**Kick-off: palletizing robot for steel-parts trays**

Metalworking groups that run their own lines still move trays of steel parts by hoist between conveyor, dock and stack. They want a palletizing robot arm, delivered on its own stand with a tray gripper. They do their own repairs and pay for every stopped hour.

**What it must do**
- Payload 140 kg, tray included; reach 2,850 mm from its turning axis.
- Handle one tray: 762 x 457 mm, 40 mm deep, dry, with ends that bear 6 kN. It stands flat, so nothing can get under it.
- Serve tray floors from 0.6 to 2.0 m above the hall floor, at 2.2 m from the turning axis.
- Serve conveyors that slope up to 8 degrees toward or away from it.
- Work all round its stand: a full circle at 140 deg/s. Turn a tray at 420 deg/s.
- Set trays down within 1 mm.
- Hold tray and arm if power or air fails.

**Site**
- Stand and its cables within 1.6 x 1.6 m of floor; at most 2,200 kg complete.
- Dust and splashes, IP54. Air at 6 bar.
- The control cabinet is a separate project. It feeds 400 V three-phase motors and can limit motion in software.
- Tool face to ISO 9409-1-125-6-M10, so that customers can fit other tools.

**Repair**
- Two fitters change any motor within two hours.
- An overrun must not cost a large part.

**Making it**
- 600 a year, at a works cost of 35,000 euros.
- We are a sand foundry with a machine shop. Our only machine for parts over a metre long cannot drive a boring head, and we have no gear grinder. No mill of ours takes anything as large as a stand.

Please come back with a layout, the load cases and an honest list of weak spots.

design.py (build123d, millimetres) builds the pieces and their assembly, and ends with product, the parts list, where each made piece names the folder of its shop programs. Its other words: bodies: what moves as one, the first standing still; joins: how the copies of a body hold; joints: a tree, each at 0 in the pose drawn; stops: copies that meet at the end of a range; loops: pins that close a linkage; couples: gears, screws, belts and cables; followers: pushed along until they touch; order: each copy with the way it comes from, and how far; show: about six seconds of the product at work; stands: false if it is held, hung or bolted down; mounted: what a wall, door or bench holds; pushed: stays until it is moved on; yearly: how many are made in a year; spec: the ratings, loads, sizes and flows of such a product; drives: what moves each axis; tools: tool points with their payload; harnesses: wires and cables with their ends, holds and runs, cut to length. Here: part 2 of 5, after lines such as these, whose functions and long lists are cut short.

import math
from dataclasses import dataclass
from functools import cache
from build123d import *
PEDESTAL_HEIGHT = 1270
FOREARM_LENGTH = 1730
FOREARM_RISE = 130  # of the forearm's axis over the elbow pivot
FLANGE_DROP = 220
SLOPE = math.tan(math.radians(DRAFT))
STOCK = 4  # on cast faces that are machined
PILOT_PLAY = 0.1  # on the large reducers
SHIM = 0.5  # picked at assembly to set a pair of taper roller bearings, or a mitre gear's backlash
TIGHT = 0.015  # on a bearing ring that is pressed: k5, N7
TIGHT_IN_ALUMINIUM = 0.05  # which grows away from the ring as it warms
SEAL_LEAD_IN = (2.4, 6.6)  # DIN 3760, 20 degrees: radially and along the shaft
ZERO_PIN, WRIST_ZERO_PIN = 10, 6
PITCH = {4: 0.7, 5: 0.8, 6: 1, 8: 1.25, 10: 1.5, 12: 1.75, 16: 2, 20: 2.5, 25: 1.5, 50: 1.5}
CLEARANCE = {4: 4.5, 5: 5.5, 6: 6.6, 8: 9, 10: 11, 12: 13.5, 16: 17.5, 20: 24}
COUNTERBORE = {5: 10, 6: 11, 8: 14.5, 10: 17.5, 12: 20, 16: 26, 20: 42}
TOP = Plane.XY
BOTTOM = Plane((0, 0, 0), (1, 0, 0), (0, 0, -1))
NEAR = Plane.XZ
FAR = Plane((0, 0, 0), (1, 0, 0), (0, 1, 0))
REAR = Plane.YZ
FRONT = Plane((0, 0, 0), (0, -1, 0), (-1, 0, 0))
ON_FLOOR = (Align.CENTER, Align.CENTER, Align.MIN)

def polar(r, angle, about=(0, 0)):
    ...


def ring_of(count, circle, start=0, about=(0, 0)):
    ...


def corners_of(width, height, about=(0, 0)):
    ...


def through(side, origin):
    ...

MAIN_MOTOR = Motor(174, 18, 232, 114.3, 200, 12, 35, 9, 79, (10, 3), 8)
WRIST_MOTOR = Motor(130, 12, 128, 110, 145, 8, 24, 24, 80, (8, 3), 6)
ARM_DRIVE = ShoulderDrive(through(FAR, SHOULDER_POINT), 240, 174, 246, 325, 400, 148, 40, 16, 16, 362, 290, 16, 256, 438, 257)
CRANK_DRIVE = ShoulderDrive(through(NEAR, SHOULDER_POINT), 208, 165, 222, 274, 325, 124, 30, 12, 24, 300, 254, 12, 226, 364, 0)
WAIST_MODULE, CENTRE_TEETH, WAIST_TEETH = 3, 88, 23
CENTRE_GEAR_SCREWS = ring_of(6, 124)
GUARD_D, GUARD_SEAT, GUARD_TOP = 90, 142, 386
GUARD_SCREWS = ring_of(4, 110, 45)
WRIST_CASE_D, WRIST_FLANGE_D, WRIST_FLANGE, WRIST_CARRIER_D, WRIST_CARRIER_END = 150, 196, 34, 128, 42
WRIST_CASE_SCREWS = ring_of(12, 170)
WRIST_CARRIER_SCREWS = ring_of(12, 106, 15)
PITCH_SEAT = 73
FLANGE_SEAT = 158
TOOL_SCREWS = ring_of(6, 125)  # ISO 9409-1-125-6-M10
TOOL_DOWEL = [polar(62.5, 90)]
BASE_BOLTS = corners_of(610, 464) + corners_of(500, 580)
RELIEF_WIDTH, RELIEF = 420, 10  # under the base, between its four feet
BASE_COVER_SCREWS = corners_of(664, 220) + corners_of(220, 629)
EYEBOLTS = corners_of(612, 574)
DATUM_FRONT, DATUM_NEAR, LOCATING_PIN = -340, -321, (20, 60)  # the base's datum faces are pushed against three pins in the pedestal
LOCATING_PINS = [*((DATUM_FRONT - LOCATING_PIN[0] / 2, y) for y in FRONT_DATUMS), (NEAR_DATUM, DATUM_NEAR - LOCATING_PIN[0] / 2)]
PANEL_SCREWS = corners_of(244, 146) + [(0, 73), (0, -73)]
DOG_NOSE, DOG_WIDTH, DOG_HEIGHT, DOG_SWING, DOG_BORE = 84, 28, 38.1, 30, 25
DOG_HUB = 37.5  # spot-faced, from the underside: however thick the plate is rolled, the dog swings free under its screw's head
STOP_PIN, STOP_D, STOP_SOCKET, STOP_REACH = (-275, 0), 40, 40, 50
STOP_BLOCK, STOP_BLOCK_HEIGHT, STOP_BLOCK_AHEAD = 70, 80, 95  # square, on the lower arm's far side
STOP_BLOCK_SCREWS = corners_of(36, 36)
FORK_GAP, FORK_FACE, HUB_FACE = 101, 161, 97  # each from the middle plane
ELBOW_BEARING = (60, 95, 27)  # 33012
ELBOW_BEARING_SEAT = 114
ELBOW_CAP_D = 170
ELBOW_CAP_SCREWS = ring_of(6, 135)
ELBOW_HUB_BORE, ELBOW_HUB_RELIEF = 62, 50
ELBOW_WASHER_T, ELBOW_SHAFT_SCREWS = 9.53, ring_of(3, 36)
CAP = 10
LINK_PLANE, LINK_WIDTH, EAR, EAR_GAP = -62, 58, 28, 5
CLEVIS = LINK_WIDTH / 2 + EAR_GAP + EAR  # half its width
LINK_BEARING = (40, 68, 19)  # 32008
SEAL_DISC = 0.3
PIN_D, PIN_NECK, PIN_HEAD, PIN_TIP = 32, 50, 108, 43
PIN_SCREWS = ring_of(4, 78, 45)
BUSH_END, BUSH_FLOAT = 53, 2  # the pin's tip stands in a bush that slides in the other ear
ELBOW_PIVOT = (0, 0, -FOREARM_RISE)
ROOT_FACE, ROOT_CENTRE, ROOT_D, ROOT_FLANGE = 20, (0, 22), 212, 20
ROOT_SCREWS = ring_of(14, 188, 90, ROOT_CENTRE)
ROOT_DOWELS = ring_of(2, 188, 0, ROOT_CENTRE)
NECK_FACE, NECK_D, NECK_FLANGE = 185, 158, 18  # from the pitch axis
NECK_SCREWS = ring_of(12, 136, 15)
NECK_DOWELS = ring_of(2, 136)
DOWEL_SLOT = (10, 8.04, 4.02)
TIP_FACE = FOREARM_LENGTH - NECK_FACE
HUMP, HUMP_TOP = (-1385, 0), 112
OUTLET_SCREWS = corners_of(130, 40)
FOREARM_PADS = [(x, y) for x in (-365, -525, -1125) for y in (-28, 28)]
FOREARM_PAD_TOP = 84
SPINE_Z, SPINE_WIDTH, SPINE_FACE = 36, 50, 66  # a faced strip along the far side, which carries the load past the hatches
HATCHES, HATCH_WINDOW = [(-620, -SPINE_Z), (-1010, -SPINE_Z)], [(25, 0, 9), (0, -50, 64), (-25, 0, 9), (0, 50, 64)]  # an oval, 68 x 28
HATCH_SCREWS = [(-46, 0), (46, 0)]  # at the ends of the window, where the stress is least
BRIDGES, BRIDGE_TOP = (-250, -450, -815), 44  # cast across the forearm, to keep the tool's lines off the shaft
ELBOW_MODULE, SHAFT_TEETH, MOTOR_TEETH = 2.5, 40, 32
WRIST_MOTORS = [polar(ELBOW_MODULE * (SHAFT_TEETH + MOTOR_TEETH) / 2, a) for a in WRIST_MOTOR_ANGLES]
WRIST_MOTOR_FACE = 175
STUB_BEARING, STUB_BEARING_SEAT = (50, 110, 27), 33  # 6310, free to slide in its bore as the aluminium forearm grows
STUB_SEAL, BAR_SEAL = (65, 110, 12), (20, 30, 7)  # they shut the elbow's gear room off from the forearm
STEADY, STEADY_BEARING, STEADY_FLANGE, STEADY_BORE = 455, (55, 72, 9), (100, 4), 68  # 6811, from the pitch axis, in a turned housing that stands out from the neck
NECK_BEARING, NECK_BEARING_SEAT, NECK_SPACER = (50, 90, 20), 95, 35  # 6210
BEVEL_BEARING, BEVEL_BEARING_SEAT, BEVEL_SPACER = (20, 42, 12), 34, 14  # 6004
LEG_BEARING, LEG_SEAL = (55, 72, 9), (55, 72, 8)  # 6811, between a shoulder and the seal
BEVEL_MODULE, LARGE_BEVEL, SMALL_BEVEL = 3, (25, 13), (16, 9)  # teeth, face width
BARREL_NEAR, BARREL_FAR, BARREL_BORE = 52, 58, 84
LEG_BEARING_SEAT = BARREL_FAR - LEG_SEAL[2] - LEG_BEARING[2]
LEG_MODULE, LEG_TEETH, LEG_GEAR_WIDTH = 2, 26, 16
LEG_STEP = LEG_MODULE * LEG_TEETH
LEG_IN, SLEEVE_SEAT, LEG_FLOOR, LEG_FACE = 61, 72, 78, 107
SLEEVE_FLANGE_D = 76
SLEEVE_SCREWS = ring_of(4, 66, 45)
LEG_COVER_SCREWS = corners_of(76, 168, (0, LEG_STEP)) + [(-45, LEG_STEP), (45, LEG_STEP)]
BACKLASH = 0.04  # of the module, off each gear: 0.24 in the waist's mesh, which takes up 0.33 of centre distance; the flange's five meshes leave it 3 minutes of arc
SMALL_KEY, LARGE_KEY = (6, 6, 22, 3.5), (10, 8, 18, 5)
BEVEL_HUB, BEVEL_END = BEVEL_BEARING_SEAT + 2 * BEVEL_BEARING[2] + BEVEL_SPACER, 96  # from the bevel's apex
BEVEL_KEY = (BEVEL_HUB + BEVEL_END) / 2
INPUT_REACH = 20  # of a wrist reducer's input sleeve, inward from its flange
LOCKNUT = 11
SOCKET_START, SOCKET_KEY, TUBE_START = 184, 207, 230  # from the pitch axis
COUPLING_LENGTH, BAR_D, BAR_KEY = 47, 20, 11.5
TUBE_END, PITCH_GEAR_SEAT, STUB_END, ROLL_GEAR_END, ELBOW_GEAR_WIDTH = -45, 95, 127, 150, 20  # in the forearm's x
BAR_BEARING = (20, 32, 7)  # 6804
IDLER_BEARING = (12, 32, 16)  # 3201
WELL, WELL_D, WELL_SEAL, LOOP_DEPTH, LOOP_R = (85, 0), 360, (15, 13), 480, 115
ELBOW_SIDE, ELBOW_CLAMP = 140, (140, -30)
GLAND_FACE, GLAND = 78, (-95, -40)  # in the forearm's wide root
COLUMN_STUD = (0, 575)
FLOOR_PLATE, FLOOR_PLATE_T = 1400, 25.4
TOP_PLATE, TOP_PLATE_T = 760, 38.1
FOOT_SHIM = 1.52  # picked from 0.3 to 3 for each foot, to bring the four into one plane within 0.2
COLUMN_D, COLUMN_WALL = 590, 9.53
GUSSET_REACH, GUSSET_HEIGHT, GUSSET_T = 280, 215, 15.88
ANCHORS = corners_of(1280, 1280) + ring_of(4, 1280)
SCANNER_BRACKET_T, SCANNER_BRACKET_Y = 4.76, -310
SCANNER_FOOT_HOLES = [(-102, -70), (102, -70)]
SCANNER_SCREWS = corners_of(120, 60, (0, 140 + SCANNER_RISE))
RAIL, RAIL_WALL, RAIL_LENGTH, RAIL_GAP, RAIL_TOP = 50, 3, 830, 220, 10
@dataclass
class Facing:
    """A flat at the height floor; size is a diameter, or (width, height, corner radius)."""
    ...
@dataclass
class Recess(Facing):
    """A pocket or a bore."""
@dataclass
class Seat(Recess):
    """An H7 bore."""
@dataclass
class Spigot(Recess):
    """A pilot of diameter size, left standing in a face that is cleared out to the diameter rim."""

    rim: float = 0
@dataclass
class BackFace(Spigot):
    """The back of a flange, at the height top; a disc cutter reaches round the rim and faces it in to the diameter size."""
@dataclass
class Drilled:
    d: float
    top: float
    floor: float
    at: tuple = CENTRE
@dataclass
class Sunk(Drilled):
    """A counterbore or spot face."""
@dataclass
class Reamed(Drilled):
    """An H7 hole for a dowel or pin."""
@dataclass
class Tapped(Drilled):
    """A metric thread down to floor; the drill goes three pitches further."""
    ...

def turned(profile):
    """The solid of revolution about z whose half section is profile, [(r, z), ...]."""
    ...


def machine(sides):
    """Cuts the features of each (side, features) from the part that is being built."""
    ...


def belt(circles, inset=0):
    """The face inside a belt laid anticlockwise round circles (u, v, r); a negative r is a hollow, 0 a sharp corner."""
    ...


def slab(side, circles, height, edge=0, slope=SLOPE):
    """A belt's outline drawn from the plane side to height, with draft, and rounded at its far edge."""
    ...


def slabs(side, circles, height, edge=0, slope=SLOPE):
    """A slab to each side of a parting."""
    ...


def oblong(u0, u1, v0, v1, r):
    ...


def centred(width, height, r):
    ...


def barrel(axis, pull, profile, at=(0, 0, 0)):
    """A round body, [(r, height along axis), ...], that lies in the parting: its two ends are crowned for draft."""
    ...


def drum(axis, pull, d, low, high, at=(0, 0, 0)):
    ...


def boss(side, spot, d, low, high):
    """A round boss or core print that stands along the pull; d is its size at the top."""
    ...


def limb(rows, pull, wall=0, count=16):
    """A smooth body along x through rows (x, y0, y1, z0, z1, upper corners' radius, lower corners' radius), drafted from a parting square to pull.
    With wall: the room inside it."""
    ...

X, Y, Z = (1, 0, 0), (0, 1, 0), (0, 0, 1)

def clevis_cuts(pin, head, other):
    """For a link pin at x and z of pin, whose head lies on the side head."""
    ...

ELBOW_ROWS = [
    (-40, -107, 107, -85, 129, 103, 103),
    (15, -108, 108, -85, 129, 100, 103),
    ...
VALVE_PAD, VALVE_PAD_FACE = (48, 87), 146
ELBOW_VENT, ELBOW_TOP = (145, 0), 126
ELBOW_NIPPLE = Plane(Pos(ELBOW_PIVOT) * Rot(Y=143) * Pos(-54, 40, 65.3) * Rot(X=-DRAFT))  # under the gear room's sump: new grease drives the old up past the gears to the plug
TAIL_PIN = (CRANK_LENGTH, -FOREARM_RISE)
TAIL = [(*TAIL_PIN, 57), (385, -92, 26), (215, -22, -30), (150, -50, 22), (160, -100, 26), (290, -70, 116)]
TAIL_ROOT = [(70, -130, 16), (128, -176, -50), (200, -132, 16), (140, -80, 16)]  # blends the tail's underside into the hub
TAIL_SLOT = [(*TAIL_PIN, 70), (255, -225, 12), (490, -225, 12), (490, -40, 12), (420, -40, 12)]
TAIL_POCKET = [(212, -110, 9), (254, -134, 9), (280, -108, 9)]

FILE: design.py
@cache
def elbow_housing_outside():
    with BuildPart() as part:
        add(limb(ELBOW_ROWS, Y, count=9))
        add(drum(X, Y, 400, -ROOT_FACE - 2, WRIST_MOTOR_FACE + 2), mode=Mode.INTERSECT)
        add(slabs(NEAR, [(0, -FOREARM_RISE, 66), (150, -70, 24), (30, -60, 30)], HUB_FACE - 3, 10))
        add([boss(through(side, ELBOW_PIVOT), (0, 0), 92, 60, HUB_FACE + 3) for side in (NEAR, FAR)])
        add(slab(NEAR, TAIL, 2 * CLEVIS, 8))
        add(slab(NEAR, TAIL, -STOCK))
        add([slab(NEAR, TAIL_ROOT, HUB_FACE - 3, 10), slab(NEAR, TAIL_ROOT, -STOCK)])
        add(slab(NEAR.offset(2 * CLEVIS + 1), TAIL_POCKET, -48, 4), mode=Mode.SUBTRACT)
        u, v = VALVE_PAD
        add(slab(NEAR, oblong(u - 36, u + 36, v - 31, v + 31, 12), VALVE_PAD_FACE, 6))
    return part.part


@cache
def elbow_housing_cores():
    with BuildPart() as gear_room:
        extrude(REAR.offset(72) * belt([(0, 0, 62), (*WRIST_MOTORS[1], 51), (*WRIST_MOTORS[0], 51)]), 91, dir=X)
        add(drum(X, Y, STUB_BEARING[1] - 2 * STOCK, -80, 80))
        with BuildPart():
            extrude(REAR.offset(20) * belt([(0, 28, 86), (-80, 0, 16), (80, 0, 16)]), 60, dir=X)
            add(drum(X, Y, STUB_BEARING[1] + 28, 0, 100), mode=Mode.SUBTRACT)
        extrude(NEAR * belt([(64, -126, 14), (148, -66, 14), (100, -58, 12), (36, -81, 12)]), 72, both=True)
        extrude(NEAR.offset(22) * belt([(140, -66, 14), (180, -84, 14)]), 72, dir=NEAR.z_dir)
        add([drum(X, Y, WRIST_MOTOR.pilot - 10, 150, 200, (0, *spot)) for spot in WRIST_MOTORS])
    slot = slab(NEAR.offset(EAR), TAIL_SLOT, 2 * (CLEVIS - EAR))
    half = [(ELBOW_HUB_BORE / 2 + 3, ELBOW_HUB_RELIEF), (ELBOW_HUB_BORE / 2 - STOCK, ELBOW_HUB_RELIEF + 7), (ELBOW_HUB_BORE / 2 - 6, 130), (0, 130)]
    hub = through(NEAR, ELBOW_PIVOT).location * turned([*((r, -z) for r, z in half[::-1]), *half])
    return [gear_room.part, slot, hub, slabs(NEAR, TAIL_POCKET, 50, 4)]


HUB_CUTS = [Recess(98, HUB_FACE + STOCK, HUB_FACE), Seat(ELBOW_HUB_BORE, HUB_FACE, ELBOW_HUB_RELIEF)]
ELBOW_HOUSING_CUTS = [
    (FAR, [Tapped(8, ELBOW_SIDE + 1, ELBOW_SIDE - 13, [ELBOW_CLAMP])]),
    (through(FAR, ELBOW_PIVOT), HUB_CUTS),
    *clevis_cuts(TAIL_PIN, FAR, NEAR),
    (through(NEAR, ELBOW_PIVOT), HUB_CUTS),
    (FRONT, [
        Recess(ROOT_D + 18, 73, ROOT_FACE, [ROOT_CENTRE]),
        Seat(STUB_BEARING[1], ROOT_FACE, -73),
        Tapped(10, ROOT_FACE, ROOT_FACE - 23, ROOT_SCREWS),
        Reamed(8, ROOT_FACE, ROOT_FACE - 14, ROOT_DOWELS[:1]),
        Recess(DOWEL_SLOT, ROOT_FACE, ROOT_FACE - 14, ROOT_DOWELS[1:]),
    ]),
    (REAR, [
        Recess((290, 146, 12), WRIST_MOTOR_FACE + 8, WRIST_MOTOR_FACE, [(0, 64)]),
        Seat(WRIST_MOTOR.pilot, WRIST_MOTOR_FACE, 162, WRIST_MOTORS),
        Tapped(8, WRIST_MOTOR_FACE, WRIST_MOTOR_FACE - 15, [spot for motor in WRIST_MOTORS for spot in WRIST_MOTOR.screws(motor)]),
    ]),
    (TOP, [Sunk(16, 130, ELBOW_TOP, [ELBOW_VENT]), Tapped(6, ELBOW_TOP, 107, [ELBOW_VENT])]),
    (ELBOW_NIPPLE, [Tapped(6, 0, -18)]),
]


def make_elbow_housing():
    with BuildPart() as part:
        add(elbow_housing_outside())
        add(elbow_housing_cores(), mode=Mode.SUBTRACT)
        machine(ELBOW_HOUSING_CUTS)
    return part.part


# Forearm: the drive shafts run in its lower half, the tool's lines above them.
# Like the wrist housing, it is sent out to be heat-treated to T6 before it is machined: the shop ages wrought alloys only
FOREARM_ROWS = [
    (-1535, -54, 54, -54, 54, 50, 50),
    (-1380, -54, 54, -54, 60, 50, 50),
    (-1150, -55, 55, -56, 80, 51, 51),
    (-330, -57, 57, -60, 79, 53, 53),
    (-180, -63, 63, -61, 82, 59, 59),
    (-30, -82, 82, -60, 104, 78, 78),
]
FOREARM_WALLS = [(9, 9), (9, 9), (10, 14), (12, 19), (12, 19), (11, 17)]  # at each row: all round, and on the far side
FOREARM_ROOM = [(x, y0 + wall, y1 - far, z0 + wall, z1 - wall, *[min(r - wall, y1 - far - 2)] * 2) for (x, y0, y1, z0, z1, r, _), (wall, far) in zip(FOREARM_ROWS, FOREARM_WALLS)]
SPINE_OUTLINE = [(-1330, 20, 0), (-60, 20, 0), (-60, 48, 0), (-205, SPINE_FACE + 3, 0), (-1075, SPINE_FACE + 3, 0)]  # seen from above: both ends run out in the tube
HUMP_OUTLINE = [(-1310, HUMP_TOP - 19, 22), (-1462, HUMP_TOP - 19, 22), (-1508, 32, 20), (-1150, 40, 20)]


@cache
def forearm_outside():
    with BuildPart() as part:
        add(limb(FOREARM_ROWS, Y))
        add(slabs(NEAR, HUMP_OUTLINE, 40, 12))
        with BuildPart():
            add(drum(X, Y, ROOT_D, -ROOT_FACE - 2 * ROOT_FLANGE, 3 - ROOT_FACE, (0, *ROOT_CENTRE)))
            split(bisect_by=REAR.offset(-ROOT_FACE - ROOT_FLANGE))
        add(boss(FAR, GLAND, 52, 20, GLAND_FACE + 3))
        add(barrel(X, Y, [(NECK_D / 2, -TIP_FACE - 3), (NECK_D / 2, 26 - TIP_FACE), (62, 34 - TIP_FACE), (48, 56 - TIP_FACE)]))
        add([slabs(NEAR, oblong(x - 18, x + 18, 50, FOREARM_PAD_TOP + 3, 8), 44, 6) for x, y in FOREARM_PADS if y > 0])
        with BuildPart():
            add(slab(FAR.offset(SPINE_FACE + 4), oblong(-1400, -50, -SPINE_Z - SPINE_WIDTH / 2, SPINE_WIDTH / 2 - SPINE_Z, 5), -SPINE_FACE, slope=-5 * SLOPE))
            extrude(belt(SPINE_OUTLINE), 100, both=True, mode=Mode.INTERSECT)
    return part.part


@cache
def forearm_cores():
    with BuildPart() as room:
        add(limb(FOREARM_ROOM, Y))
        add(slabs(NEAR, [(-1298, 84, 14), (-1455, 84, 14), (-1480, 22, 14), (-1150, 36, 14)], 30, 8))
        add(slabs(NEAR, oblong(HUMP[0] - 54, HUMP[0] + 54, 60, HUMP_TOP + 40, 10), 20, 6))
        add(slab(FAR.offset(75), [(GLAND[0] + 8, GLAND[1], 44), (GLAND[0] - 60, GLAND[1], 36)], -35, slope=0.4), mode=Mode.SUBTRACT)  # backs the gland's hole
        add(FAR.location * Pos(*GLAND) * turned([(0, 34), (21, 34), (10, 56), (0, 56)]))  # its flared mouth spares the lines
        add([slabs(NEAR, [(x + u, BRIDGE_TOP - 5, 5) for u in (15, -15)], 55, slope=-SLOPE) for x in BRIDGES], mode=Mode.SUBTRACT)
        add(drum(X, Y, 86, -TIP_FACE - 70, -1500))
        add(drum(X, Y, STUB_SEAL[1] - 14, -60, 50))  # its rim backs the stub seal
        add([slab(through(FAR, (x, 20, SPINE_Z)), HATCH_WINDOW, 85) for x, _ in HATCHES])
    return [room.part]


ROOT_SEATS = FRONT.offset(ROOT_FACE + ROOT_FLANGE)  # no machine of this length reaches behind the flange, so a core forms it flat and without draft
FOREARM_CUTS = [
    # The two ends are faced with the flank of a long cutter, half from each side.
    *[
        (side, [Recess((24, ROOT_D + 30, 11), ROOT_D / 2 + 1, -1, [(12 - ROOT_FACE, up * ROOT_CENTRE[1])]), Recess((24, NECK_D + 30, 11), NECK_D / 2 + 1, -1, [(-TIP_FACE - 12, 0)])])
        for side, up in ((NEAR, 1), (FAR, -1))
    ],
    (FAR, [
        Facing((950, SPINE_WIDTH + 8, 11), SPINE_FACE + STOCK, SPINE_FACE, [(-640, -SPINE_Z)]),
        Facing(56, GLAND_FACE + STOCK, GLAND_FACE, [GLAND]),
        Tapped(5, SPINE_FACE, SPINE_FACE - 12, [(u + du, v + dv) for u, v in HATCHES for du, dv in HATCH_SCREWS]),
        Tapped(25, GLAND_FACE, 36, [GLAND]),
    ]),
    (through(TOP, (*HUMP, 0)), [Facing((220, 90, 10), HUMP_TOP + STOCK, HUMP_TOP), Tapped(5, HUMP_TOP, HUMP_TOP - 17, OUTLET_SCREWS)]),
    (TOP, [Facing((48, 100, 11), FOREARM_PAD_TOP + 52, FOREARM_PAD_TOP, [(x, 0) for x, y in FOREARM_PADS if y > 0]), Tapped(6, FOREARM_PAD_TOP, FOREARM_PAD_TOP - 10, FOREARM_PADS)]),
    (REAR, [Drilled(CLEARANCE[10], -ROOT_FACE, -ROOT_FACE - ROOT_FLANGE - 1, ROOT_SCREWS), Reamed(8, -ROOT_FACE, -ROOT_FACE - 14, ROOT_DOWELS)]),
    (FRONT, [Tapped(8, TIP_FACE, TIP_FACE - 19, NECK_SCREWS), Reamed(8, TIP_FACE, TIP_FACE - 14, NECK_DOWELS)]),
]


def make_forearm():
    with BuildPart() as part:
        add(forearm_outside())
        add(forearm_cores(), mode=Mode.SUBTRACT)
        machine(FOREARM_CUTS)
    return part.part

# Wrist housing: its origin is on the pitch axis, and x runs back along the forearm.
# The neck squares up toward the barrel and runs onto its crown, so that the wall is 14 or more where they meet.
BARREL_R, NECK_R = 59, 57
NECK_ROWS = [(0, -49, 50, -58, 58, 20, 20), (50, -51, 52, -57, 57, 34, 34), (120, -51, 52, -55, 55, 50, 50)]


@cache
def wrist_housing_outside():
    back = NECK_FACE - NECK_FLANGE
    with BuildPart() as part:
        add(barrel(Y, Z, [(65, -BARREL_NEAR - 3), (65, -24), (BARREL_R, -10), (BARREL_R, BARREL_FAR + 3)]))
        add(limb(NECK_ROWS, Z, count=5))
        add(slab(TOP.offset(47), oblong(50, 108, -28, 28, 16), 12, 2, slope=0.6))  # pad on the neck
        add(barrel(X, Z, [(48, 96), (NECK_R, 112), (NECK_R, back - 6), (59, back), (NECK_D / 2, back), (NECK_D / 2, NECK_FACE + 3)]))
    return part.part


@cache
def wrist_housing_cores():
    with BuildPart() as room:
        add(barrel(Y, Z, [(39, -85), (39, -36), (44, -30), (44, LEG_BEARING_SEAT - 15), (32, LEG_BEARING_SEAT - 5), (32, 95)]))
        add(drum(X, Z, 83, 10, NECK_FACE + 50))
    return [room.part]


NECK_VENT = through(FRONT, (-BARREL_R, 15, 0))
NECK_BACK = NECK_FACE - NECK_FLANGE + 1
NECK_SEATS = FRONT.offset(-NECK_BACK)
WRIST_HOUSING_CUTS = [
    (REAR, [
        Facing(NECK_D + 6, NECK_FACE + 7, NECK_FACE),
        BackFace(119, NECK_BACK, NECK_BACK - 6, rim=NECK_D + 2),
        Recess(STEADY_FLANGE[0] + 1, NECK_FACE, NECK_FACE - STEADY_FLANGE[1]),
        Seat(NECK_BEARING[1], NECK_FACE - STEADY_FLANGE[1], NECK_BEARING_SEAT),
        Drilled(CLEARANCE[8], NECK_FACE, NECK_FACE - NECK_FLANGE - 4, NECK_SCREWS),
        Reamed(8, NECK_FACE, NECK_FACE - 14, NECK_DOWELS[1:]),
        Recess(DOWEL_SLOT, NECK_FACE, NECK_FACE - 14, NECK_DOWELS[:1]),
    ]),
    (NEAR, [Recess(136, BARREL_NEAR + 5, BARREL_NEAR), Seat(BARREL_BORE, BARREL_NEAR, 32), Tapped(8, BARREL_NEAR, BARREL_NEAR - 18, WRIST_CARRIER_SCREWS)]),
    (FAR, [Facing(2 * BARREL_R + 6, BARREL_FAR + 5, BARREL_FAR), Seat(LEG_BEARING[1] - TIGHT_IN_ALUMINIUM, BARREL_FAR, LEG_BEARING_SEAT)]),
    (NECK_VENT, [Tapped(6, 0, -13)]),
    (TOP, [Reamed(WRIST_ZERO_PIN, BARREL_R, BARREL_R - 8, [(0, BARREL_FAR - 9)])]),
]


def make_wrist_housing():
    with BuildPart() as part:
        add(wrist_housing_outside())
        add(wrist_housing_cores(), mode=Mode.SUBTRACT)
        machine(WRIST_HOUSING_CUTS)
    return part.part


# Wrist body: it tilts about y, with the flange's axis along -z. A ring on the near side, the gear leg on the far side.
LOWER_SHAFT = (0, 2 * LEG_STEP)  # on the far side
IDLER = (0, LEG_STEP)
FLANGE_NIPPLE = through(REAR, (42, 10, -90))  # into the room of the lower mitre pair and the flange's reducer


@cache
def wrist_body_outside():
    with BuildPart() as part:
        add(slabs(REAR, oblong(LEG_IN, LEG_FACE + STOCK, -200, 100, 10), 53))
        add(slabs(REAR, oblong(0, 180, -FLANGE_SEAT - STOCK, 53, 30), 52, 24), mode=Mode.INTERSECT)
        add(barrel(Z, X, [(98, -FLANGE_SEAT - 3), (98, -130), (92, -122), (70, -102)]))
        add(barrel(Y, X, [(35, -62), (35, -14), (38, -2), (38, LEG_IN + 6)], (0, 0, -LOWER_SHAFT[1])))
        add(drum(Y, X, 192, -PITCH_SEAT - 3, -BARREL_NEAR - 4))
        add(slabs(REAR, oblong(1 - PITCH_SEAT, -BARREL_NEAR - 3, -135, -62, 5), 60, 3))
        add(boss(FLANGE_NIPPLE, (0, 0), 16, -20, 0))
    return part.part


@cache
def wrist_body_cores():
    with BuildPart() as room:
        add(barrel(Z, X, [(71, -200), (71, -150), (30, -150), (30, -LOWER_SHAFT[1] - 2)]))
        add(barrel(Y, X, [(29, -31), (29, 30), (24, 32), (24, 90)], (0, 0, -LOWER_SHAFT[1])))
        with BuildPart():
            add(slabs(REAR, oblong(LEG_FLOOR + 3, LEG_FACE + 40, -160, 60, 4), 40))
            extrude(FAR * belt([(0, 0, 35), (*LOWER_SHAFT, 35)]), 200, both=True, mode=Mode.INTERSECT)
    return [room.part, drum(Y, X, WRIST_CASE_D - 2 * STOCK, -PITCH_SEAT - 30, -BARREL_NEAR)]


WRIST_BODY_CUTS = [
    (NEAR, [Recess(200, PITCH_SEAT + 6, PITCH_SEAT), Seat(WRIST_CASE_D, PITCH_SEAT, BARREL_NEAR), Tapped(8, PITCH_SEAT, BARREL_NEAR - 1, WRIST_CASE_SCREWS)]),
    (FAR, [
        Facing((112, 222, 20), LEG_FACE + 5, LEG_FACE, [IDLER]),
        Recess((78, 2 * LEG_STEP + 78, 38.5), LEG_FACE, LEG_FLOOR, [IDLER]),
        Recess(SLEEVE_FLANGE_D + 1, LEG_FLOOR, SLEEVE_SEAT, [(0, 0), LOWER_SHAFT]),
        Seat(LEG_BEARING[0], SLEEVE_SEAT, LEG_IN - 1),
        Seat(LEG_BEARING[0], SLEEVE_SEAT, 30, [LOWER_SHAFT]),
        Reamed(IDLER_BEARING[0], LEG_FLOOR, LEG_IN - 2, [IDLER]),
        Tapped(5, LEG_FACE, LEG_FACE - 12, LEG_COVER_SCREWS),
    ]),
    (BOTTOM, [Facing(250, FLANGE_SEAT + 7, FLANGE_SEAT), Seat(WRIST_CASE_D, FLANGE_SEAT, FLANGE_SEAT - 13), Tapped(8, FLANGE_SEAT, FLANGE_SEAT - 13, WRIST_CASE_SCREWS)]),
    (FAR, [Tapped(5, SLEEVE_SEAT, LEG_IN - 2, [(u, v + drop) for u, v in SLEEVE_SCREWS for drop in (0, LOWER_SHAFT[1])])]),
    (FLANGE_NIPPLE, [Tapped(6, 0, -21)]),
    (TOP, [Reamed(WRIST_ZERO_PIN, 53, 46, [(0, LEG_IN + 8)])]),
    (NEAR, [Reamed(WRIST_ZERO_PIN, 98, 92, [(0, -136)])]),
]


def make_wrist_body():
    with BuildPart() as part:
        add(wrist_body_outside())
        add(wrist_body_cores(), mode=Mode.SUBTRACT)
        machine(WRIST_BODY_CUTS)
    return part.part


# Motor plates: z runs outward from the cheek's face.
PLATE_SCREW_SEAT = 13
PLATE_NIPPLES = ring_of(2, 241, 45)  # grease in and out


@cache
def motor_plate_outside(drive):
    r, top, low = drive.cheek_r - 5, drive.plate - 2, -drive.spigot - STOCK
    pad, pilot = drive.carrier_circle / 2 + 18, drive.bore / 2 + STOCK
    return turned([(0, low), (pilot, low), (pilot + 1, -STOCK), (r - 0.1, -STOCK), (r, 0), (r - 0.5, top - 3), (r - 3.5, top), (pad + 1, top), (pad, drive.plate + 3), (0, drive.plate + 3)])


@cache
def motor_plate_cores():
    return [turned([(0, -40), (52, -40), (54, 0), (52, 60), (0, 60)])]


def motor_plate_cuts(drive):
    return [
        (BOTTOM, [Recess(drive.bore + 14, drive.spigot + STOCK + 1, drive.spigot), Seat(drive.carrier_d, drive.spigot, 0)]),
        (TOP, [
            Recess(drive.carrier_circle + 44, drive.plate + STOCK + 1, drive.plate),
            Seat(MAIN_MOTOR.pilot, drive.plate, -1),
            Sunk(COUNTERBORE[12], drive.plate, PLATE_SCREW_SEAT, drive.plate_screws),
            Drilled(CLEARANCE[12], PLATE_SCREW_SEAT, -0.5, drive.plate_screws),
            Drilled(CLEARANCE[12], drive.plate, -0.5, drive.zero_hole()),
            Drilled(CLEARANCE[drive.carrier_screw], drive.plate, -0.5, drive.carrier_screws),
            Tapped(12, drive.plate, 4, MAIN_MOTOR.screws()),
            Tapped(6, drive.plate, 2, PLATE_NIPPLES),
        ]),
        (BOTTOM, [Spigot(drive.bore - 2 * PILOT_PLAY, drive.spigot, 0, rim=2 * drive.cheek_r)]),
    ]


def motor_plate(drive):
    with BuildPart() as part:
        add(motor_plate_outside(drive))
        add(motor_plate_cores(), mode=Mode.SUBTRACT)
        machine(motor_plate_cuts(drive))
    return part.part


def make_arm_motor_plate():
    return motor_plate(ARM_DRIVE)


def make_crank_motor_plate():
    return motor_plate(CRANK_DRIVE)


# ================================================================ turned pieces and gears
@dataclass
class Round:
    """A turned piece about z. outside and inside: (diameter, z at which that step ends), from z = start on; inside 0 is solid."""

    start: float
    outside: list
    inside: list = ()
    head: list = ()  # (r, z) of a bevel gear's blank, ahead of the first step
    thread: tuple = ()  # d, from, to
    seal_end: float = None  # z of the end over which a lip seal is pushed
    lead_in: tuple = SEAL_LEAD_IN

    def wall(self, steps, start, way):
        """(r, z) along one wall, with a chamfer on each corner that stands out and a ramp onto a press fit."""
        points, radii = [], [d / 2 for d, _ in steps]
        for k, (r, low, high) in enumerate(zip(radii, [start] + [z for _, z in steps], [z for _, z in steps])):
            for z, other, order in ((low, k - 1, 1), (high, k + 1, -1)):
                step = way * (r - radii[other]) if 0 <= other < len(radii) else 0 if self.head and way > 0 and other < 0 else r
                inward, along = self.lead_in if way > 0 and z == self.seal_end else (EDGE, EDGE)
                points += [(r - way * inward, z), (r, z + order * along)][::order] if r and step > 1 else [(r, z + 2 * order * (0 < step < 1))]
        return points

    @property
    def outer(self):
        return [*self.head, *self.wall(self.outside, self.start, 1)]

    @property
    def inner(self):
        return self.wall(self.inside or [(0, self.outside[-1][1])], self.outer[0][1], -1)

    @property
    def threads(self):
        d, start, end = self.thread
        return [{"male": True, "d": d, "pitch": PITCH[d], "from": (0, 0, start), "to": (0, 0, end)}]


EDGE = 0.4
KEY_SIDE = Plane((0, 0, 0), Z, X)
SET_SCREW_SIDE = Plane((0, 0, 0), Z, Y)


def keyseat(key, shaft_d, *places):
    """A square-ended key lies between the round ends of its seat."""
    width, _, length, depth = key
    return KEY_SIDE, [Recess((length + width * (key is SMALL_KEY), width, width / 2), shaft_d / 2, shaft_d / 2 - depth, [(z, 0) for z in places])]


def keyway(key, bore):
    """Width and reach from the axis of a hub's keyway, to DIN 6885."""
    return key[0], bore / 2 + key[1] - sum(key[3:]) + 0.3


def flank(module, teeth, count=6):
    """An involute tooth's flank from root to tip: (radius, degrees from the tooth's middle)."""
    pitch, pressure = module * teeth / 2, math.radians(20)
    base, root, tip = pitch * math.cos(pressure), pitch - 1.25 * module, pitch + module
    at_base = (math.pi / 2 - BACKLASH) * module / (2 * pitch) + math.tan(pressure) - pressure
    first, last = (math.sqrt(max((r / base) ** 2 - 1, 0)) for r in (root, tip))
    rolls = [math.sqrt(first**2 + (last**2 - first**2) * k / (count - 1)) for k in range(count)]
    return [(root, math.degrees(at_base))] * (root < base) + [(base * math.hypot(1, t), math.degrees(at_base - t + math.atan(t))) for t in rolls]


def gap_flank(module, teeth, count=6):
    """The same as (x, y) beside a gap that lies on +x."""
    return [polar(r, 180 / teeth - angle) for r, angle in flank(module, teeth, count)]


def tooth_gap(module, teeth):
    upper = gap_flank(module, teeth)
    (x, y), rim = upper[-1], upper[-1][0] + module / 2
    with BuildSketch() as gap:
        with BuildLine():
            Spline(upper[-6:])
            if len(upper) > 6:
                Line(upper[:2])
            Line((x, y), (rim, y))
            mirror(about=Plane.XZ)
            Line((rim, y), (rim, -y))
            Line(upper[0], (upper[0][0], -upper[0][1]))
        make_face()
    return gap.face()


def bevel_blank(teeth, face):
    """(r, z) of a mitre gear's toe, tip and back, from its apex."""
    pitch, slant = BEVEL_MODULE * teeth / 2, BEVEL_MODULE / math.sqrt(2)
    toe = 1 - face / (pitch * math.sqrt(2))
    return [((pitch + slant) * toe, (pitch - slant) * toe), (pitch + slant, pitch - slant), (pitch - 6, pitch + 6)]


def back_cone(teeth):
    """The plane in which a mitre gear's teeth are those of a spur gear with root-two times as many."""
    return Plane((0, 0, BEVEL_MODULE * teeth), (1, 0, -1), (1, 0, 1))


def lathe_piece(shape, cuts=(), spur=None, bevel=None, hub_key=None):
    """spur: (module, teeth, from, to), with a tooth on +x. bevel: teeth, with a gap on +x. hub_key: a keyway on +x."""
    with BuildPart() as part:
        with BuildSketch(Plane.XZ):
            Polygon(*shape.outer, *shape.inner[::-1], align=None)
        revolve(axis=Axis.Z)
        if spur:
            module, teeth, start, end = spur
            gap = extrude(Pos(Z=start) * tooth_gap(module, teeth), end - start, dir=Z, mode=Mode.PRIVATE)
            with PolarLocations(0, teeth, 180 / teeth):
                add(gap, mode=Mode.SUBTRACT)
        if bevel:
            heel = back_cone(bevel) * tooth_gap(BEVEL_MODULE, bevel * math.sqrt(2))
            gap = loft([heel.scale(size, about=(0, 0, 0)) for size in (0.5, 1.1)], ruled=True, mode=Mode.PRIVATE)
            with PolarLocations(0, bevel):
                add(gap, mode=Mode.SUBTRACT)
        if hub_key:
            with BuildSketch(TOP.offset(shape.start)):
                Rectangle(hub_key[1], hub_key[0], align=(Align.MIN, Align.CENTER))
            extrude(amount=shape.outside[-1][1] - shape.start, mode=Mode.SUBTRACT)
        machine(cuts)
    return part.part


def tip_d(module, teeth):
    return module * (teeth + 2)


def sunk_screws(side, size, top, floor, spots):
    return side, [Sunk(COUNTERBORE[size], top, top - size - 0.5, spots), Drilled(CLEARANCE[size], top - size - 0.5, floor - 0.5, spots)]


# The spur gears run at up to 15 m/s. The shop has no gear grinder, so after hardening they are sent out to have their flanks ground to ISO 1328 grade 6
# ---- waist
GUARD_TUBE = Round(-10, [(128, 0), (GUARD_D - 0.04, GUARD_TOP - GUARD_SEAT)], [(80, GUARD_TOP - GUARD_SEAT)], seal_end=GUARD_TOP - GUARD_SEAT)
GUARD_TUBE_CUTS = [(BOTTOM, [Drilled(CLEARANCE[6], 10, -1, GUARD_SCREWS)])]
CENTRE_GEAR = Round(0, [(tip_d(WAIST_MODULE, CENTRE_TEETH), 25)], [(104, 25)])
CENTRE_GEAR_TEETH = (WAIST_MODULE, CENTRE_TEETH, 0, 25)
CENTRE_GEAR_CUTS = [(TOP, [Drilled(CLEARANCE[8], 25, -1, CENTRE_GEAR_SCREWS)])]
WAIST_PINION = Round(0, [(56, 41), (tip_d(WAIST_MODULE, WAIST_TEETH), 71)], [(MAIN_MOTOR.shaft, 71)])
WAIST_PINION_TEETH = (WAIST_MODULE, WAIST_TEETH, 41, 71)
WAIST_PINION_KEYWAY = keyway(MAIN_MOTOR.key, MAIN_MOTOR.shaft)
STOP_SLEEVE = Round(-STOP_SOCKET, [(STOP_D - 0.04, STOP_REACH)], [(CLEARANCE[12], STOP_REACH)])


def make_guard_tube():
    return lathe_piece(GUARD_TUBE, GUARD_TUBE_CUTS)


def make_centre_gear():
    return lathe_piece(CENTRE_GEAR, CENTRE_GEAR_CUTS, CENTRE_GEAR_TEETH)


def make_waist_pinion():
    return lathe_piece(WAIST_PINION, spur=WAIST_PINION_TEETH, hub_key=WAIST_PINION_KEYWAY)


def make_stop_sleeve():
    return lathe_piece(STOP_SLEEVE)


# ---- pivots
ELBOW_SHAFT_END = ELBOW_BEARING_SEAT + ELBOW_BEARING[2]
ELBOW_JOURNAL = ELBOW_BEARING[0] + TIGHT
# The elbow shaft slides into the hub by hand, and each cone is pressed on against an anvil on the shaft's other, bare end.
# A washer on each end then clamps cone, spacer and hub together
ELBOW_SHAFT = Round(0.5 - ELBOW_SHAFT_END, [(ELBOW_JOURNAL, 0.2 - HUB_FACE), (ELBOW_HUB_BORE - 0.03, HUB_FACE - 0.2), (ELBOW_JOURNAL, ELBOW_SHAFT_END - 0.5)])
ELBOW_SHAFT_CUTS = [(side, [Tapped(8, ELBOW_SHAFT_END - 0.5, ELBOW_SHAFT_END - 24, ELBOW_SHAFT_SCREWS)]) for side in (TOP, BOTTOM)]
ELBOW_SPACER = Round(HUB_FACE, [(75, ELBOW_BEARING_SEAT)], [(60.1, ELBOW_BEARING_SEAT)])
ELBOW_CAP = Round(ELBOW_SHAFT_END + SHIM, [(ELBOW_BEARING[1] - 0.06, FORK_FACE), (ELBOW_CAP_D, FORK_FACE + CAP)], [(86, FORK_FACE), (0, FORK_FACE + CAP)])
ELBOW_CAP_CUTS = [sunk_screws(TOP, 6, FORK_FACE + CAP, FORK_FACE, ELBOW_CAP_SCREWS)]
# Each eye's two cones are pressed onto a sleeve on the bench, against its collar and a shim. The sleeve's ends centre the seal discs, and a bonded spacer keeps each on.
# The pin's screw draws the sliding bush against this stack, and the stack against the pin's shoulder: any shim is taken up, and the ears are not sprung
STACK_END = LINK_WIDTH / 2 + SEAL_DISC + 3
LINK_PIN = Round(-PIN_TIP, [(PIN_D - 0.02, STACK_END), (PIN_NECK - 0.04, CLEVIS), (PIN_HEAD, CLEVIS + CAP)])
LINK_PIN_CUTS = [sunk_screws(TOP, 6, CLEVIS + CAP, CLEVIS, PIN_SCREWS), (BOTTOM, [Tapped(12, PIN_TIP, PIN_TIP - 24)])]
LINK_SPACER = Round(LINK_WIDTH / 2 + SEAL_DISC, [(PIN_NECK - 0.6, STACK_END)], [(LINK_BEARING[0] + 0.08, STACK_END)])
LINK_BUSH = Round(STACK_END, [(PIN_NECK - 0.02, BUSH_END)], [(PIN_D, PIN_TIP + BUSH_FLOAT), (CLEARANCE[12], BUSH_END)])
CONE_FACE = LINK_WIDTH / 2 - LINK_BEARING[2]
CONE_SLEEVE_END, CONE_JOURNAL = STACK_END - 1, LINK_BEARING[0] + TIGHT
CONE_SLEEVE = Round(-CONE_SLEEVE_END, [(CONE_JOURNAL, SHIM - CONE_FACE), (47, CONE_FACE), (CONE_JOURNAL, CONE_SLEEVE_END)], [(PIN_D, CONE_SLEEVE_END)])


def make_elbow_shaft():
    return lathe_piece(ELBOW_SHAFT, ELBOW_SHAFT_CUTS)


def make_elbow_spacer():
    return lathe_piece(ELBOW_SPACER)


def make_elbow_cap():
    return lathe_piece(ELBOW_CAP, ELBOW_CAP_CUTS)


def make_link_pin():
    return lathe_piece(LINK_PIN, LINK_PIN_CUTS)


def make_link_spacer():
    return lathe_piece(LINK_SPACER)


def make_link_bush():
    return lathe_piece(LINK_BUSH)


def make_cone_sleeve():
    return lathe_piece(CONE_SLEEVE)


# ---- from the wrist motors down the forearm
PINION_LENGTH = WRIST_MOTOR.tip - WRIST_MOTOR.shoulder + 1
WRIST_PINION = Round(0, [(tip_d(ELBOW_MODULE, MOTOR_TEETH), 22), (42, PINION_LENGTH)], [(WRIST_MOTOR.shaft, PINION_LENGTH)])
WRIST_PINION_TEETH = (ELBOW_MODULE, MOTOR_TEETH, 0, 22)
WRIST_PINION_KEYWAY = keyway(WRIST_MOTOR.key, WRIST_MOTOR.shaft)
SHAFT_GEAR_TEETH = (ELBOW_MODULE, SHAFT_TEETH, 0, ELBOW_GEAR_WIDTH)
PITCH_GEAR = Round(0, [(tip_d(ELBOW_MODULE, SHAFT_TEETH), ELBOW_GEAR_WIDTH)], [(50, ELBOW_GEAR_WIDTH)])
PITCH_GEAR_KEYWAY = keyway(LARGE_KEY, 50)
END_FLOAT = 0.3  # set at the couplings; the roll gear's washer seats on the bar, and puts no load on the bearings
ROLL_GEAR = Round(STUB_END + END_FLOAT - ROLL_GEAR_END + ELBOW_GEAR_WIDTH, [(28.5, 0), (tip_d(ELBOW_MODULE, SHAFT_TEETH), ELBOW_GEAR_WIDTH)], [(20, ELBOW_GEAR_WIDTH)])
SMALL_KEYWAY = keyway(SMALL_KEY, 20)
SEAL_SLEEVE = Round(-ROOT_FACE - 6, [(STUB_SEAL[0], STUB_BEARING_SEAT)], [(50.05, STUB_BEARING_SEAT)], seal_end=STUB_BEARING_SEAT)
SHAFT_STUB = Round(
    TUBE_END - 20,
    [(41.8, TUBE_END), (STEADY_BEARING[0] - 0.5, SEAL_SLEEVE.start), (50, STUB_END)],
    [(24, STUB_END - BAR_BEARING[2] - BAR_SEAL[2]), (BAR_SEAL[1], STUB_END - BAR_BEARING[2]), (BAR_BEARING[1], STUB_END)],
    thread=(50, STUB_END, STUB_END - 15),
)
SHAFT_STUB_CUTS = [keyseat(LARGE_KEY, 50, PITCH_GEAR_SEAT + ELBOW_GEAR_WIDTH / 2)]
SHAFT_SOCKET = Round(SOCKET_START, [(64, TUBE_START + 10)], [(45, TUBE_START), (50.2, TUBE_START + 10)])
SHAFT_SOCKET_KEYWAY = keyway(LARGE_KEY, 45)
SHAFT_SOCKET_CUTS = [(SET_SCREW_SIDE, [Tapped(6, 32, 20, [(SOCKET_KEY, 0)])])]
SHAFT_TUBE = (50, 4, FOREARM_LENGTH + TUBE_END - TUBE_START)  # diameter, wall, length
STEADY_COLLAR = Round(-10, [(60, 0), (STEADY_BEARING[0] + TIGHT, 15)], [(SHAFT_TUBE[0] + 0.2, 15)])
COUPLING = Round(BEVEL_HUB, [(30, BEVEL_HUB + 2), (35, BEVEL_HUB + COUPLING_LENGTH)], [(BAR_D + 0.02, BEVEL_HUB + COUPLING_LENGTH)])
COUPLING_SCREWS = [(BEVEL_KEY, 0), (BEVEL_END + BAR_KEY, 0)]
COUPLING_CUTS = [(SET_SCREW_SIDE, [Tapped(6, 17.5, 7, COUPLING_SCREWS)])]
BAR_LENGTH = (FOREARM_LENGTH + ROLL_GEAR_END - BEVEL_END) / 2 - 0.5  # two bars, coupled at a steady bearing
BAR_STARTS = (BEVEL_END, BEVEL_END + BAR_LENGTH + 1)
ROLL_SHAFT_CUTS = [keyseat(SMALL_KEY, BAR_D, BAR_KEY, BAR_LENGTH - BAR_KEY), (TOP, [Tapped(6, BAR_LENGTH, BAR_LENGTH - 15)])]


def make_wrist_pinion():
    return lathe_piece(WRIST_PINION, spur=WRIST_PINION_TEETH, hub_key=WRIST_PINION_KEYWAY)


def make_pitch_gear():
    return lathe_piece(PITCH_GEAR, spur=SHAFT_GEAR_TEETH, hub_key=PITCH_GEAR_KEYWAY)


def make_roll_gear():
    return lathe_piece(ROLL_GEAR, spur=SHAFT_GEAR_TEETH, hub_key=SMALL_KEYWAY)


def make_shaft_stub():
    return lathe_piece(SHAFT_STUB, SHAFT_STUB_CUTS)


def make_seal_sleeve():
    return lathe_piece(SEAL_SLEEVE)


def make_steady_collar():
    return lathe_piece(STEADY_COLLAR)


def make_shaft_socket():
    return lathe_piece(SHAFT_SOCKET, SHAFT_SOCKET_CUTS, hub_key=SHAFT_SOCKET_KEYWAY)


def make_coupling():
    return lathe_piece(COUPLING, COUPLING_CUTS, hub_key=SMALL_KEYWAY)


def tube(d, wall, length, cuts=()):
    with BuildPart() as part:
        with BuildSketch():
            Circle(d / 2)
            Circle(d / 2 - wall, mode=Mode.SUBTRACT)
        extrude(amount=length)
        machine(cuts)
    return part.part


def make_shaft_tube():
    return tube(*SHAFT_TUBE)


def make_roll_shaft():
    with BuildPart() as part:
        Cylinder(BAR_D / 2, BAR_LENGTH, align=ON_FLOOR)  # ground bar: its tolerance, h6, is the fit's clearance
        machine(ROLL_SHAFT_CUTS)
    return part.part


# ---- wrist. A bevel gear's z runs from its apex.
# No machine of the shop generates a bevel tooth: the mitre gears have straight teeth, milled in fine steps and sent out to be lapped in pairs, and run under 8 m/s
NECK_END = NECK_BEARING_SEAT + 2 * NECK_BEARING[2] + NECK_SPACER
LARGE_HEAD, SMALL_HEAD = bevel_blank(*LARGE_BEVEL), bevel_blank(*SMALL_BEVEL)
PITCH_PINION = Round(
    LARGE_HEAD[-1][1],
    [(58, NECK_BEARING_SEAT - SHIM), (50, NECK_END + LOCKNUT + 1), (44.97, TUBE_START - 2)],
    [(45, 31), (BEVEL_BEARING[1], BEVEL_HUB), (37, BEVEL_HUB + COUPLING_LENGTH + 1), (24, TUBE_START - 2)],  # its mouth clears the small mitre gear's back by 1.6
    LARGE_HEAD,
    (50, NECK_END + LOCKNUT + 1, NECK_END - 3),
)
PITCH_PINION_CUTS = [keyseat(LARGE_KEY, 45, SOCKET_KEY)]
PITCH_WHEEL_END = PITCH_SEAT + WRIST_CARRIER_END
PITCH_WHEEL_KEY = PITCH_WHEEL_END - BEVEL_END + BEVEL_KEY
PITCH_WHEEL = Round(LARGE_HEAD[-1][1], [(32, PITCH_SEAT - INPUT_REACH - SHIM), (20, PITCH_WHEEL_END - 0.5)], head=LARGE_HEAD)
PITCH_WHEEL_CUTS = [keyseat(SMALL_KEY, 20, PITCH_WHEEL_KEY), (TOP, [Tapped(6, PITCH_WHEEL_END - 0.5, PITCH_WHEEL_END - 15)])]
BEVEL_SHAFT = Round(SMALL_HEAD[-1][1], [(26, BEVEL_BEARING_SEAT - SHIM), (20, BEVEL_END - 0.5)], head=SMALL_HEAD)
BEVEL_SHAFT_CUTS = [keyseat(SMALL_KEY, 20, BEVEL_KEY), (TOP, [Tapped(6, BEVEL_END - 0.5, BEVEL_END - 15)])]
LARGE_SPACER = Round(0, [(58, NECK_SPACER)], [(50.1, NECK_SPACER)])
SMALL_SPACER = Round(0, [(26, BEVEL_SPACER)], [(20.1, BEVEL_SPACER)])
# The steady housing's spigot holds the neck bearings in. Its flange is clamped between wrist housing and forearm; the steady bearing is free to slide in its far end.
STEADY_HOUSING = Round(
    NECK_END + 0.1,
    [(NECK_BEARING[1] - 0.03, NECK_FACE - STEADY_FLANGE[1]), (STEADY_FLANGE[0], NECK_FACE + 0.02), (78, STEADY + STEADY_BEARING[2] + 2)],
    [(80, NECK_END + 4), (72, NECK_END + LOCKNUT + 1.5), (STEADY_BORE, STEADY - 2), (STEADY_BEARING[1], STEADY + STEADY_BEARING[2] + 2)],
)
SLEEVE_SHOULDER = BEVEL_BEARING_SEAT + BEVEL_BEARING[2]
BEARING_SLEEVE = Round(
    BEVEL_BEARING_SEAT,
    [(LEG_BEARING[0] - 0.02, SLEEVE_SEAT), (SLEEVE_FLANGE_D, LEG_FLOOR)],
    [(BEVEL_BEARING[1], SLEEVE_SHOULDER), (37, SLEEVE_SHOULDER + BEVEL_SPACER), (BEVEL_BEARING[1], LEG_FLOOR)],
    seal_end=BEVEL_BEARING_SEAT,
)
BEARING_SLEEVE_CUTS = [(TOP, [Drilled(CLEARANCE[5], LEG_FLOOR, SLEEVE_SEAT - 1, SLEEVE_SCREWS)])]
LEG_GEAR_TEETH = (LEG_MODULE, LEG_TEETH, BEVEL_END - LEG_GEAR_WIDTH, BEVEL_END)
LEG_GEAR = Round(BEVEL_HUB, [(30, BEVEL_HUB + 2), (35, LEG_GEAR_TEETH[2]), (tip_d(LEG_MODULE, LEG_TEETH), BEVEL_END)], [(20, BEVEL_END)])
# The idler's shoulder lies between its bearing's outer ring and the leg's floor, so the gear cannot walk out of mesh either way
IDLER_SEAT, IDLER_GAP = LEG_GEAR_TEETH[2], 0.5
IDLER_GEAR = Round(LEG_FLOOR + IDLER_GAP, [(40, IDLER_SEAT), (tip_d(LEG_MODULE, LEG_TEETH), BEVEL_END)], [(27.5, IDLER_SEAT), (IDLER_BEARING[1] - TIGHT, BEVEL_END)])
IDLER_PIN = Round(LEG_IN + 1, [(12.04, LEG_FLOOR), (17, IDLER_SEAT), (12, BEVEL_END - 0.5)])
IDLER_PIN_CUTS = [(TOP, [Tapped(6, BEVEL_END - 0.5, BEVEL_END - 17)])]

def make_pitch_pinion():
    return lathe_piece(PITCH_PINION, PITCH_PINION_CUTS, bevel=LARGE_BEVEL[0])


def make_pitch_wheel():
    return lathe_piece(PITCH_WHEEL, PITCH_WHEEL_CUTS, bevel=LARGE_BEVEL[0])


def make_bevel_shaft():
    return lathe_piece(BEVEL_SHAFT, BEVEL_SHAFT_CUTS, bevel=SMALL_BEVEL[0])


def make_large_spacer():
    return lathe_piece(LARGE_SPACER)


def make_small_spacer():
    return lathe_piece(SMALL_SPACER)


def make_steady_housing():
    return lathe_piece(STEADY_HOUSING)


def make_bearing_sleeve():
    return lathe_piece(BEARING_SLEEVE, BEARING_SLEEVE_CUTS)


def make_leg_gear():
    return lathe_piece(LEG_GEAR, spur=LEG_GEAR_TEETH, hub_key=SMALL_KEYWAY)


def make_idler_gear():
    return lathe_piece(IDLER_GEAR, spur=LEG_GEAR_TEETH)


def make_idler_pin():
    return lathe_piece(IDLER_PIN, IDLER_PIN_CUTS)


# ---- on the wrist's reducers: z runs outward from the reducer's seat
COVER_FACE = 57
PITCH_COVER = Round(WRIST_FLANGE, [(191, COVER_FACE)], [(WRIST_CASE_D, COVER_FACE - 5), (0, COVER_FACE)])
COVER_NIPPLE = (0, -10)
# The cover's screws also clamp the reducer's case, so they bear on hardened washers: ISO 7092, in counterbores to DIN 974-1
COVER_WASHER, COVER_COUNTERBORE = (8.4, 15, 1.6), 16
COVER_SCREW_SEAT = COVER_FACE - 8.5
COVER_WASHER_SEAT = COVER_SCREW_SEAT - COVER_WASHER[2]
PITCH_COVER_CUTS = [
    (TOP, [Sunk(COVER_COUNTERBORE, COVER_FACE, COVER_WASHER_SEAT, WRIST_CASE_SCREWS), Drilled(CLEARANCE[8], COVER_WASHER_SEAT, WRIST_FLANGE - 0.5, WRIST_CASE_SCREWS)]),
    (TOP, [Tapped(6, COVER_FACE, COVER_FACE - 8, [COVER_NIPPLE])]),
]
TOOL_FACE = FLANGE_DROP - FLANGE_SEAT
# ISO 9409-1-125-6-M10: outside 160 h8, centring bore 80 H7, dowel 10 H7.
TOOL_FLANGE = Round(WRIST_CARRIER_END - 1.5, [(150, WRIST_CARRIER_END + 1.5), (160, TOOL_FACE)], [(WRIST_CARRIER_D, WRIST_CARRIER_END), (36, TOOL_FACE - 10), (0, TOOL_FACE - 6), (80, TOOL_FACE)])
FLANGE_DRAIN = through(TOP, (12, 0, TOOL_FACE - 6))  # reached through the middle of the gripper
TOOL_FLANGE_CUTS = [
    sunk_screws(TOP, 8, TOOL_FACE, WRIST_CARRIER_END, WRIST_CARRIER_SCREWS),
    (TOP, [Tapped(10, TOOL_FACE, WRIST_CARRIER_END - 5, TOOL_SCREWS), Reamed(10, TOOL_FACE, TOOL_FACE - 12, TOOL_DOWEL)]),
    (FLANGE_DRAIN, [Tapped(6, 0, -7)]),
    (FAR, [Reamed(WRIST_ZERO_PIN, 80, 73, [(0, 10 - TOOL_FACE)])]),
]


def make_pitch_cover():
    return lathe_piece(PITCH_COVER, PITCH_COVER_CUTS)


def make_tool_flange():
    return lathe_piece(TOOL_FLANGE, TOOL_FLANGE_CUTS)


# ================================================================ plate, sheet and sections
SHEET, COVER_T, HATCH_T = 3.04, 6.35, 9.53


def plate(outline, thickness, holes=(), windows=(), cuts=()):
    """Cut flat: a belt's outline, holes (d, spots) and windows (width, height, spots); cuts are drilled afterwards."""
    with BuildPart() as part:
        with BuildSketch():
            add(belt(outline))
            for d, spots in holes:
                with Locations(*spots):
                    Circle(d / 2, mode=Mode.SUBTRACT)
            for width, height, spots in windows:
                with Locations(*spots):
                    RectangleRounded(width, height, 3, mode=Mode.SUBTRACT)
        extrude(amount=thickness)
        machine(cuts)
    return part.part


@dataclass(frozen=True)
class Bent:
    """A strip with one bend: its foot lies on z = 0 and ends at y = 0, where the bend begins; the leg follows the bend."""

    width: float
    foot: float
    leg: float
    thickness: float
    radius: float
    angle: float = 90


def bent_strip(strip, cuts=()):
    outer = strip.radius + strip.thickness
    tips = [(*polar(strip.leg, strip.angle, polar(r, strip.angle - 90, (0, outer))), 0) for r in (outer, strip.radius)]
    with BuildPart() as part:
        extrude(REAR * belt([(-strip.foot, 0, 0), (0, outer, outer), *tips, (0, outer, -strip.radius), (-strip.foot, strip.thickness, 0)]), strip.width / 2, both=True)
        machine(cuts)
    return part.part


def square_tube(length):
    with BuildPart() as part:
        with BuildSketch(REAR):
            RectangleRounded(RAIL, RAIL, 2 * RAIL_WALL)
            RectangleRounded(RAIL - 2 * RAIL_WALL, RAIL - 2 * RAIL_WALL, RAIL_WALL, mode=Mode.SUBTRACT)
        extrude(amount=length / 2, both=True)
    return part.part


# ---- pedestal
COLUMN_LENGTH = PEDESTAL_HEIGHT - FOOT_SHIM - FLOOR_PLATE_T - TOP_PLATE_T
FLOOR_PLATE_CUTS = [(TOP, [Tapped(10, FLOOR_PLATE_T, -3, [(x, SCANNER_BRACKET_Y + y) for x, y in SCANNER_FOOT_HOLES])])]
COLUMN_CUTS = [(REAR, [Tapped(8, COLUMN_D / 2, COLUMN_D / 2 - COLUMN_WALL - 3, [COLUMN_STUD])])]
# No mill takes the welded pedestal, so its top stays as rolled and the base's feet stand on shims
TOP_PLATE_CUTS = [(TOP, [Tapped(20, TOP_PLATE_T, -5, BASE_BOLTS), Reamed(LOCATING_PIN[0], TOP_PLATE_T, -2, LOCATING_PINS)])]
SCANNER_BRACKET = (240, 100, 415, 6)  # width, foot, height, bend radius


def make_floor_plate():
    return plate(centred(FLOOR_PLATE, FLOOR_PLATE, 15), FLOOR_PLATE_T, [(32, ANCHORS)], cuts=FLOOR_PLATE_CUTS)


def make_column():
    return tube(COLUMN_D, COLUMN_WALL, COLUMN_LENGTH, COLUMN_CUTS)


def make_top_plate():
    return plate(centred(TOP_PLATE, TOP_PLATE, 15), TOP_PLATE_T, [(WELL_D, [WELL])], cuts=TOP_PLATE_CUTS)  # hole for the harness


def make_foot_shim():
    inner, (x, y) = RELIEF_WIDTH / 2 + 5, EYEBOLTS[0]
    return plate([(x, y, 32), (inner, y + 27, 5), (inner, inner, 5), (x + 27, inner, 5)], FOOT_SHIM, [(CLEARANCE[20], BASE_BOLTS[::4])])


def make_gusset():
    corners = [(15, 0), (GUSSET_REACH, 0), (GUSSET_REACH, 25), (30, GUSSET_HEIGHT), (0, GUSSET_HEIGHT), (0, 15)]
    return plate([(u, v, 0) for u, v in corners], GUSSET_T)


def make_scanner_bracket():
    (width, foot, height, r), t = SCANNER_BRACKET, SCANNER_BRACKET_T
    with BuildPart() as part:
        extrude(REAR * belt([(-foot, 0, 0), (-r, r + t, r + t), (t, height, 0), (0, height, 0), (-r, r + t, -r), (-foot, t, 0)]), width / 2, both=True)
        machine([(TOP, [Sunk(CLEARANCE[10], t, 0, SCANNER_FOOT_HOLES)]), (NEAR, [Sunk(CLEARANCE[6], 0, -t, SCANNER_SCREWS)])])
    return part.part


# ---- base
BASE_COVER_T = 1.9
PANEL_SIZE = (272, 170)
SOCKETS, SOCKET_SPANS = [(-46, 0), (8, 0)], (130, 83)  # heavy-duty housings 24 B (power) and 10 B (signals): from screw to screw
SOCKET_SCREWS = [spot for socket, span in zip(SOCKETS, SOCKET_SPANS) for spot in corners_of(32, span, socket)]
AIR_INLET, BATTERY_BOX, BULKHEAD_HOLE = (-90, -30), (72, 0), 16.4
PANEL_EARTH, SOCKET_EARTH = (-90, 34), (0, 49, -26)  # a bare spot on the panel's back; the mouth of the power socket's earth terminal
BATTERY_SCREWS = [(BATTERY_BOX[0], v) for v in (-50, 50)]
CONNECTOR_PANEL_CUTS = [(TOP, [Tapped(4, COVER_T, -2, SOCKET_SCREWS + BATTERY_SCREWS), Tapped(8, COVER_T, -3, [PANEL_EARTH])])]
STOP_DOG_CUTS = [(TOP, [Reamed(DOG_BORE, DOG_HEIGHT, -2), Sunk(COUNTERBORE[20], DOG_HEIGHT, DOG_HUB)])]
STOP_BLOCK_CUTS = [(TOP, [Drilled(CLEARANCE[16], STOP_BLOCK_HEIGHT / 2, -STOP_BLOCK_HEIGHT / 2 - 1, STOP_BLOCK_SCREWS)])]


def make_connector_panel():
    holes = [(CLEARANCE[6], PANEL_SCREWS), (BULKHEAD_HOLE, [AIR_INLET]), (20.5, [BATTERY_BOX])]
    windows = [(35, span - 18, [socket]) for socket, span in zip(SOCKETS, SOCKET_SPANS)]
    return plate(centred(*PANEL_SIZE, 8), COVER_T, holes, windows, CONNECTOR_PANEL_CUTS)


def make_base_cover():
    """Shuts the base from below, between its feet; its hole is sealed to the top plate, and opens only into the shut column."""
    half, r = RELIEF_WIDTH / 2 - 2, 4
    quarter = [(-DATUM_FRONT + 1 - r, half - r, r), (half + r, half + r, -r), (half - r, -DATUM_NEAR + 1 - r, r)]
    outline = [(u * x, v * y, r) for x, y in corners_of(2, 2) for u, v, r in quarter[:: int(x * y)]]
    return plate(outline, BASE_COVER_T, [(CLEARANCE[6], BASE_COVER_SCREWS), (WELL_D, [WELL])])


def make_stop_block():
    with BuildPart() as part:
        Box(STOP_BLOCK, STOP_BLOCK, STOP_BLOCK_HEIGHT)
        machine(STOP_BLOCK_CUTS)
    return part.part


def make_stop_dog():
    r = DOG_WIDTH / 2
    return plate([(-DOG_NOSE, 0, r), (-38, -r - 30, -30), (0, 0, 26), (-38, r + 30, -30)], DOG_HEIGHT, cuts=STOP_DOG_CUTS)


# ---- covers, washers and brackets
HATCH_COVER_CUTS = [(TOP, [Drilled(CLEARANCE[5], HATCH_T, -1, HATCH_SCREWS), Tapped(8, HATCH_T, -3)])]
LEG_NIPPLE, LEG_VENT = (24, 1.5 * LEG_STEP), (0, -31)
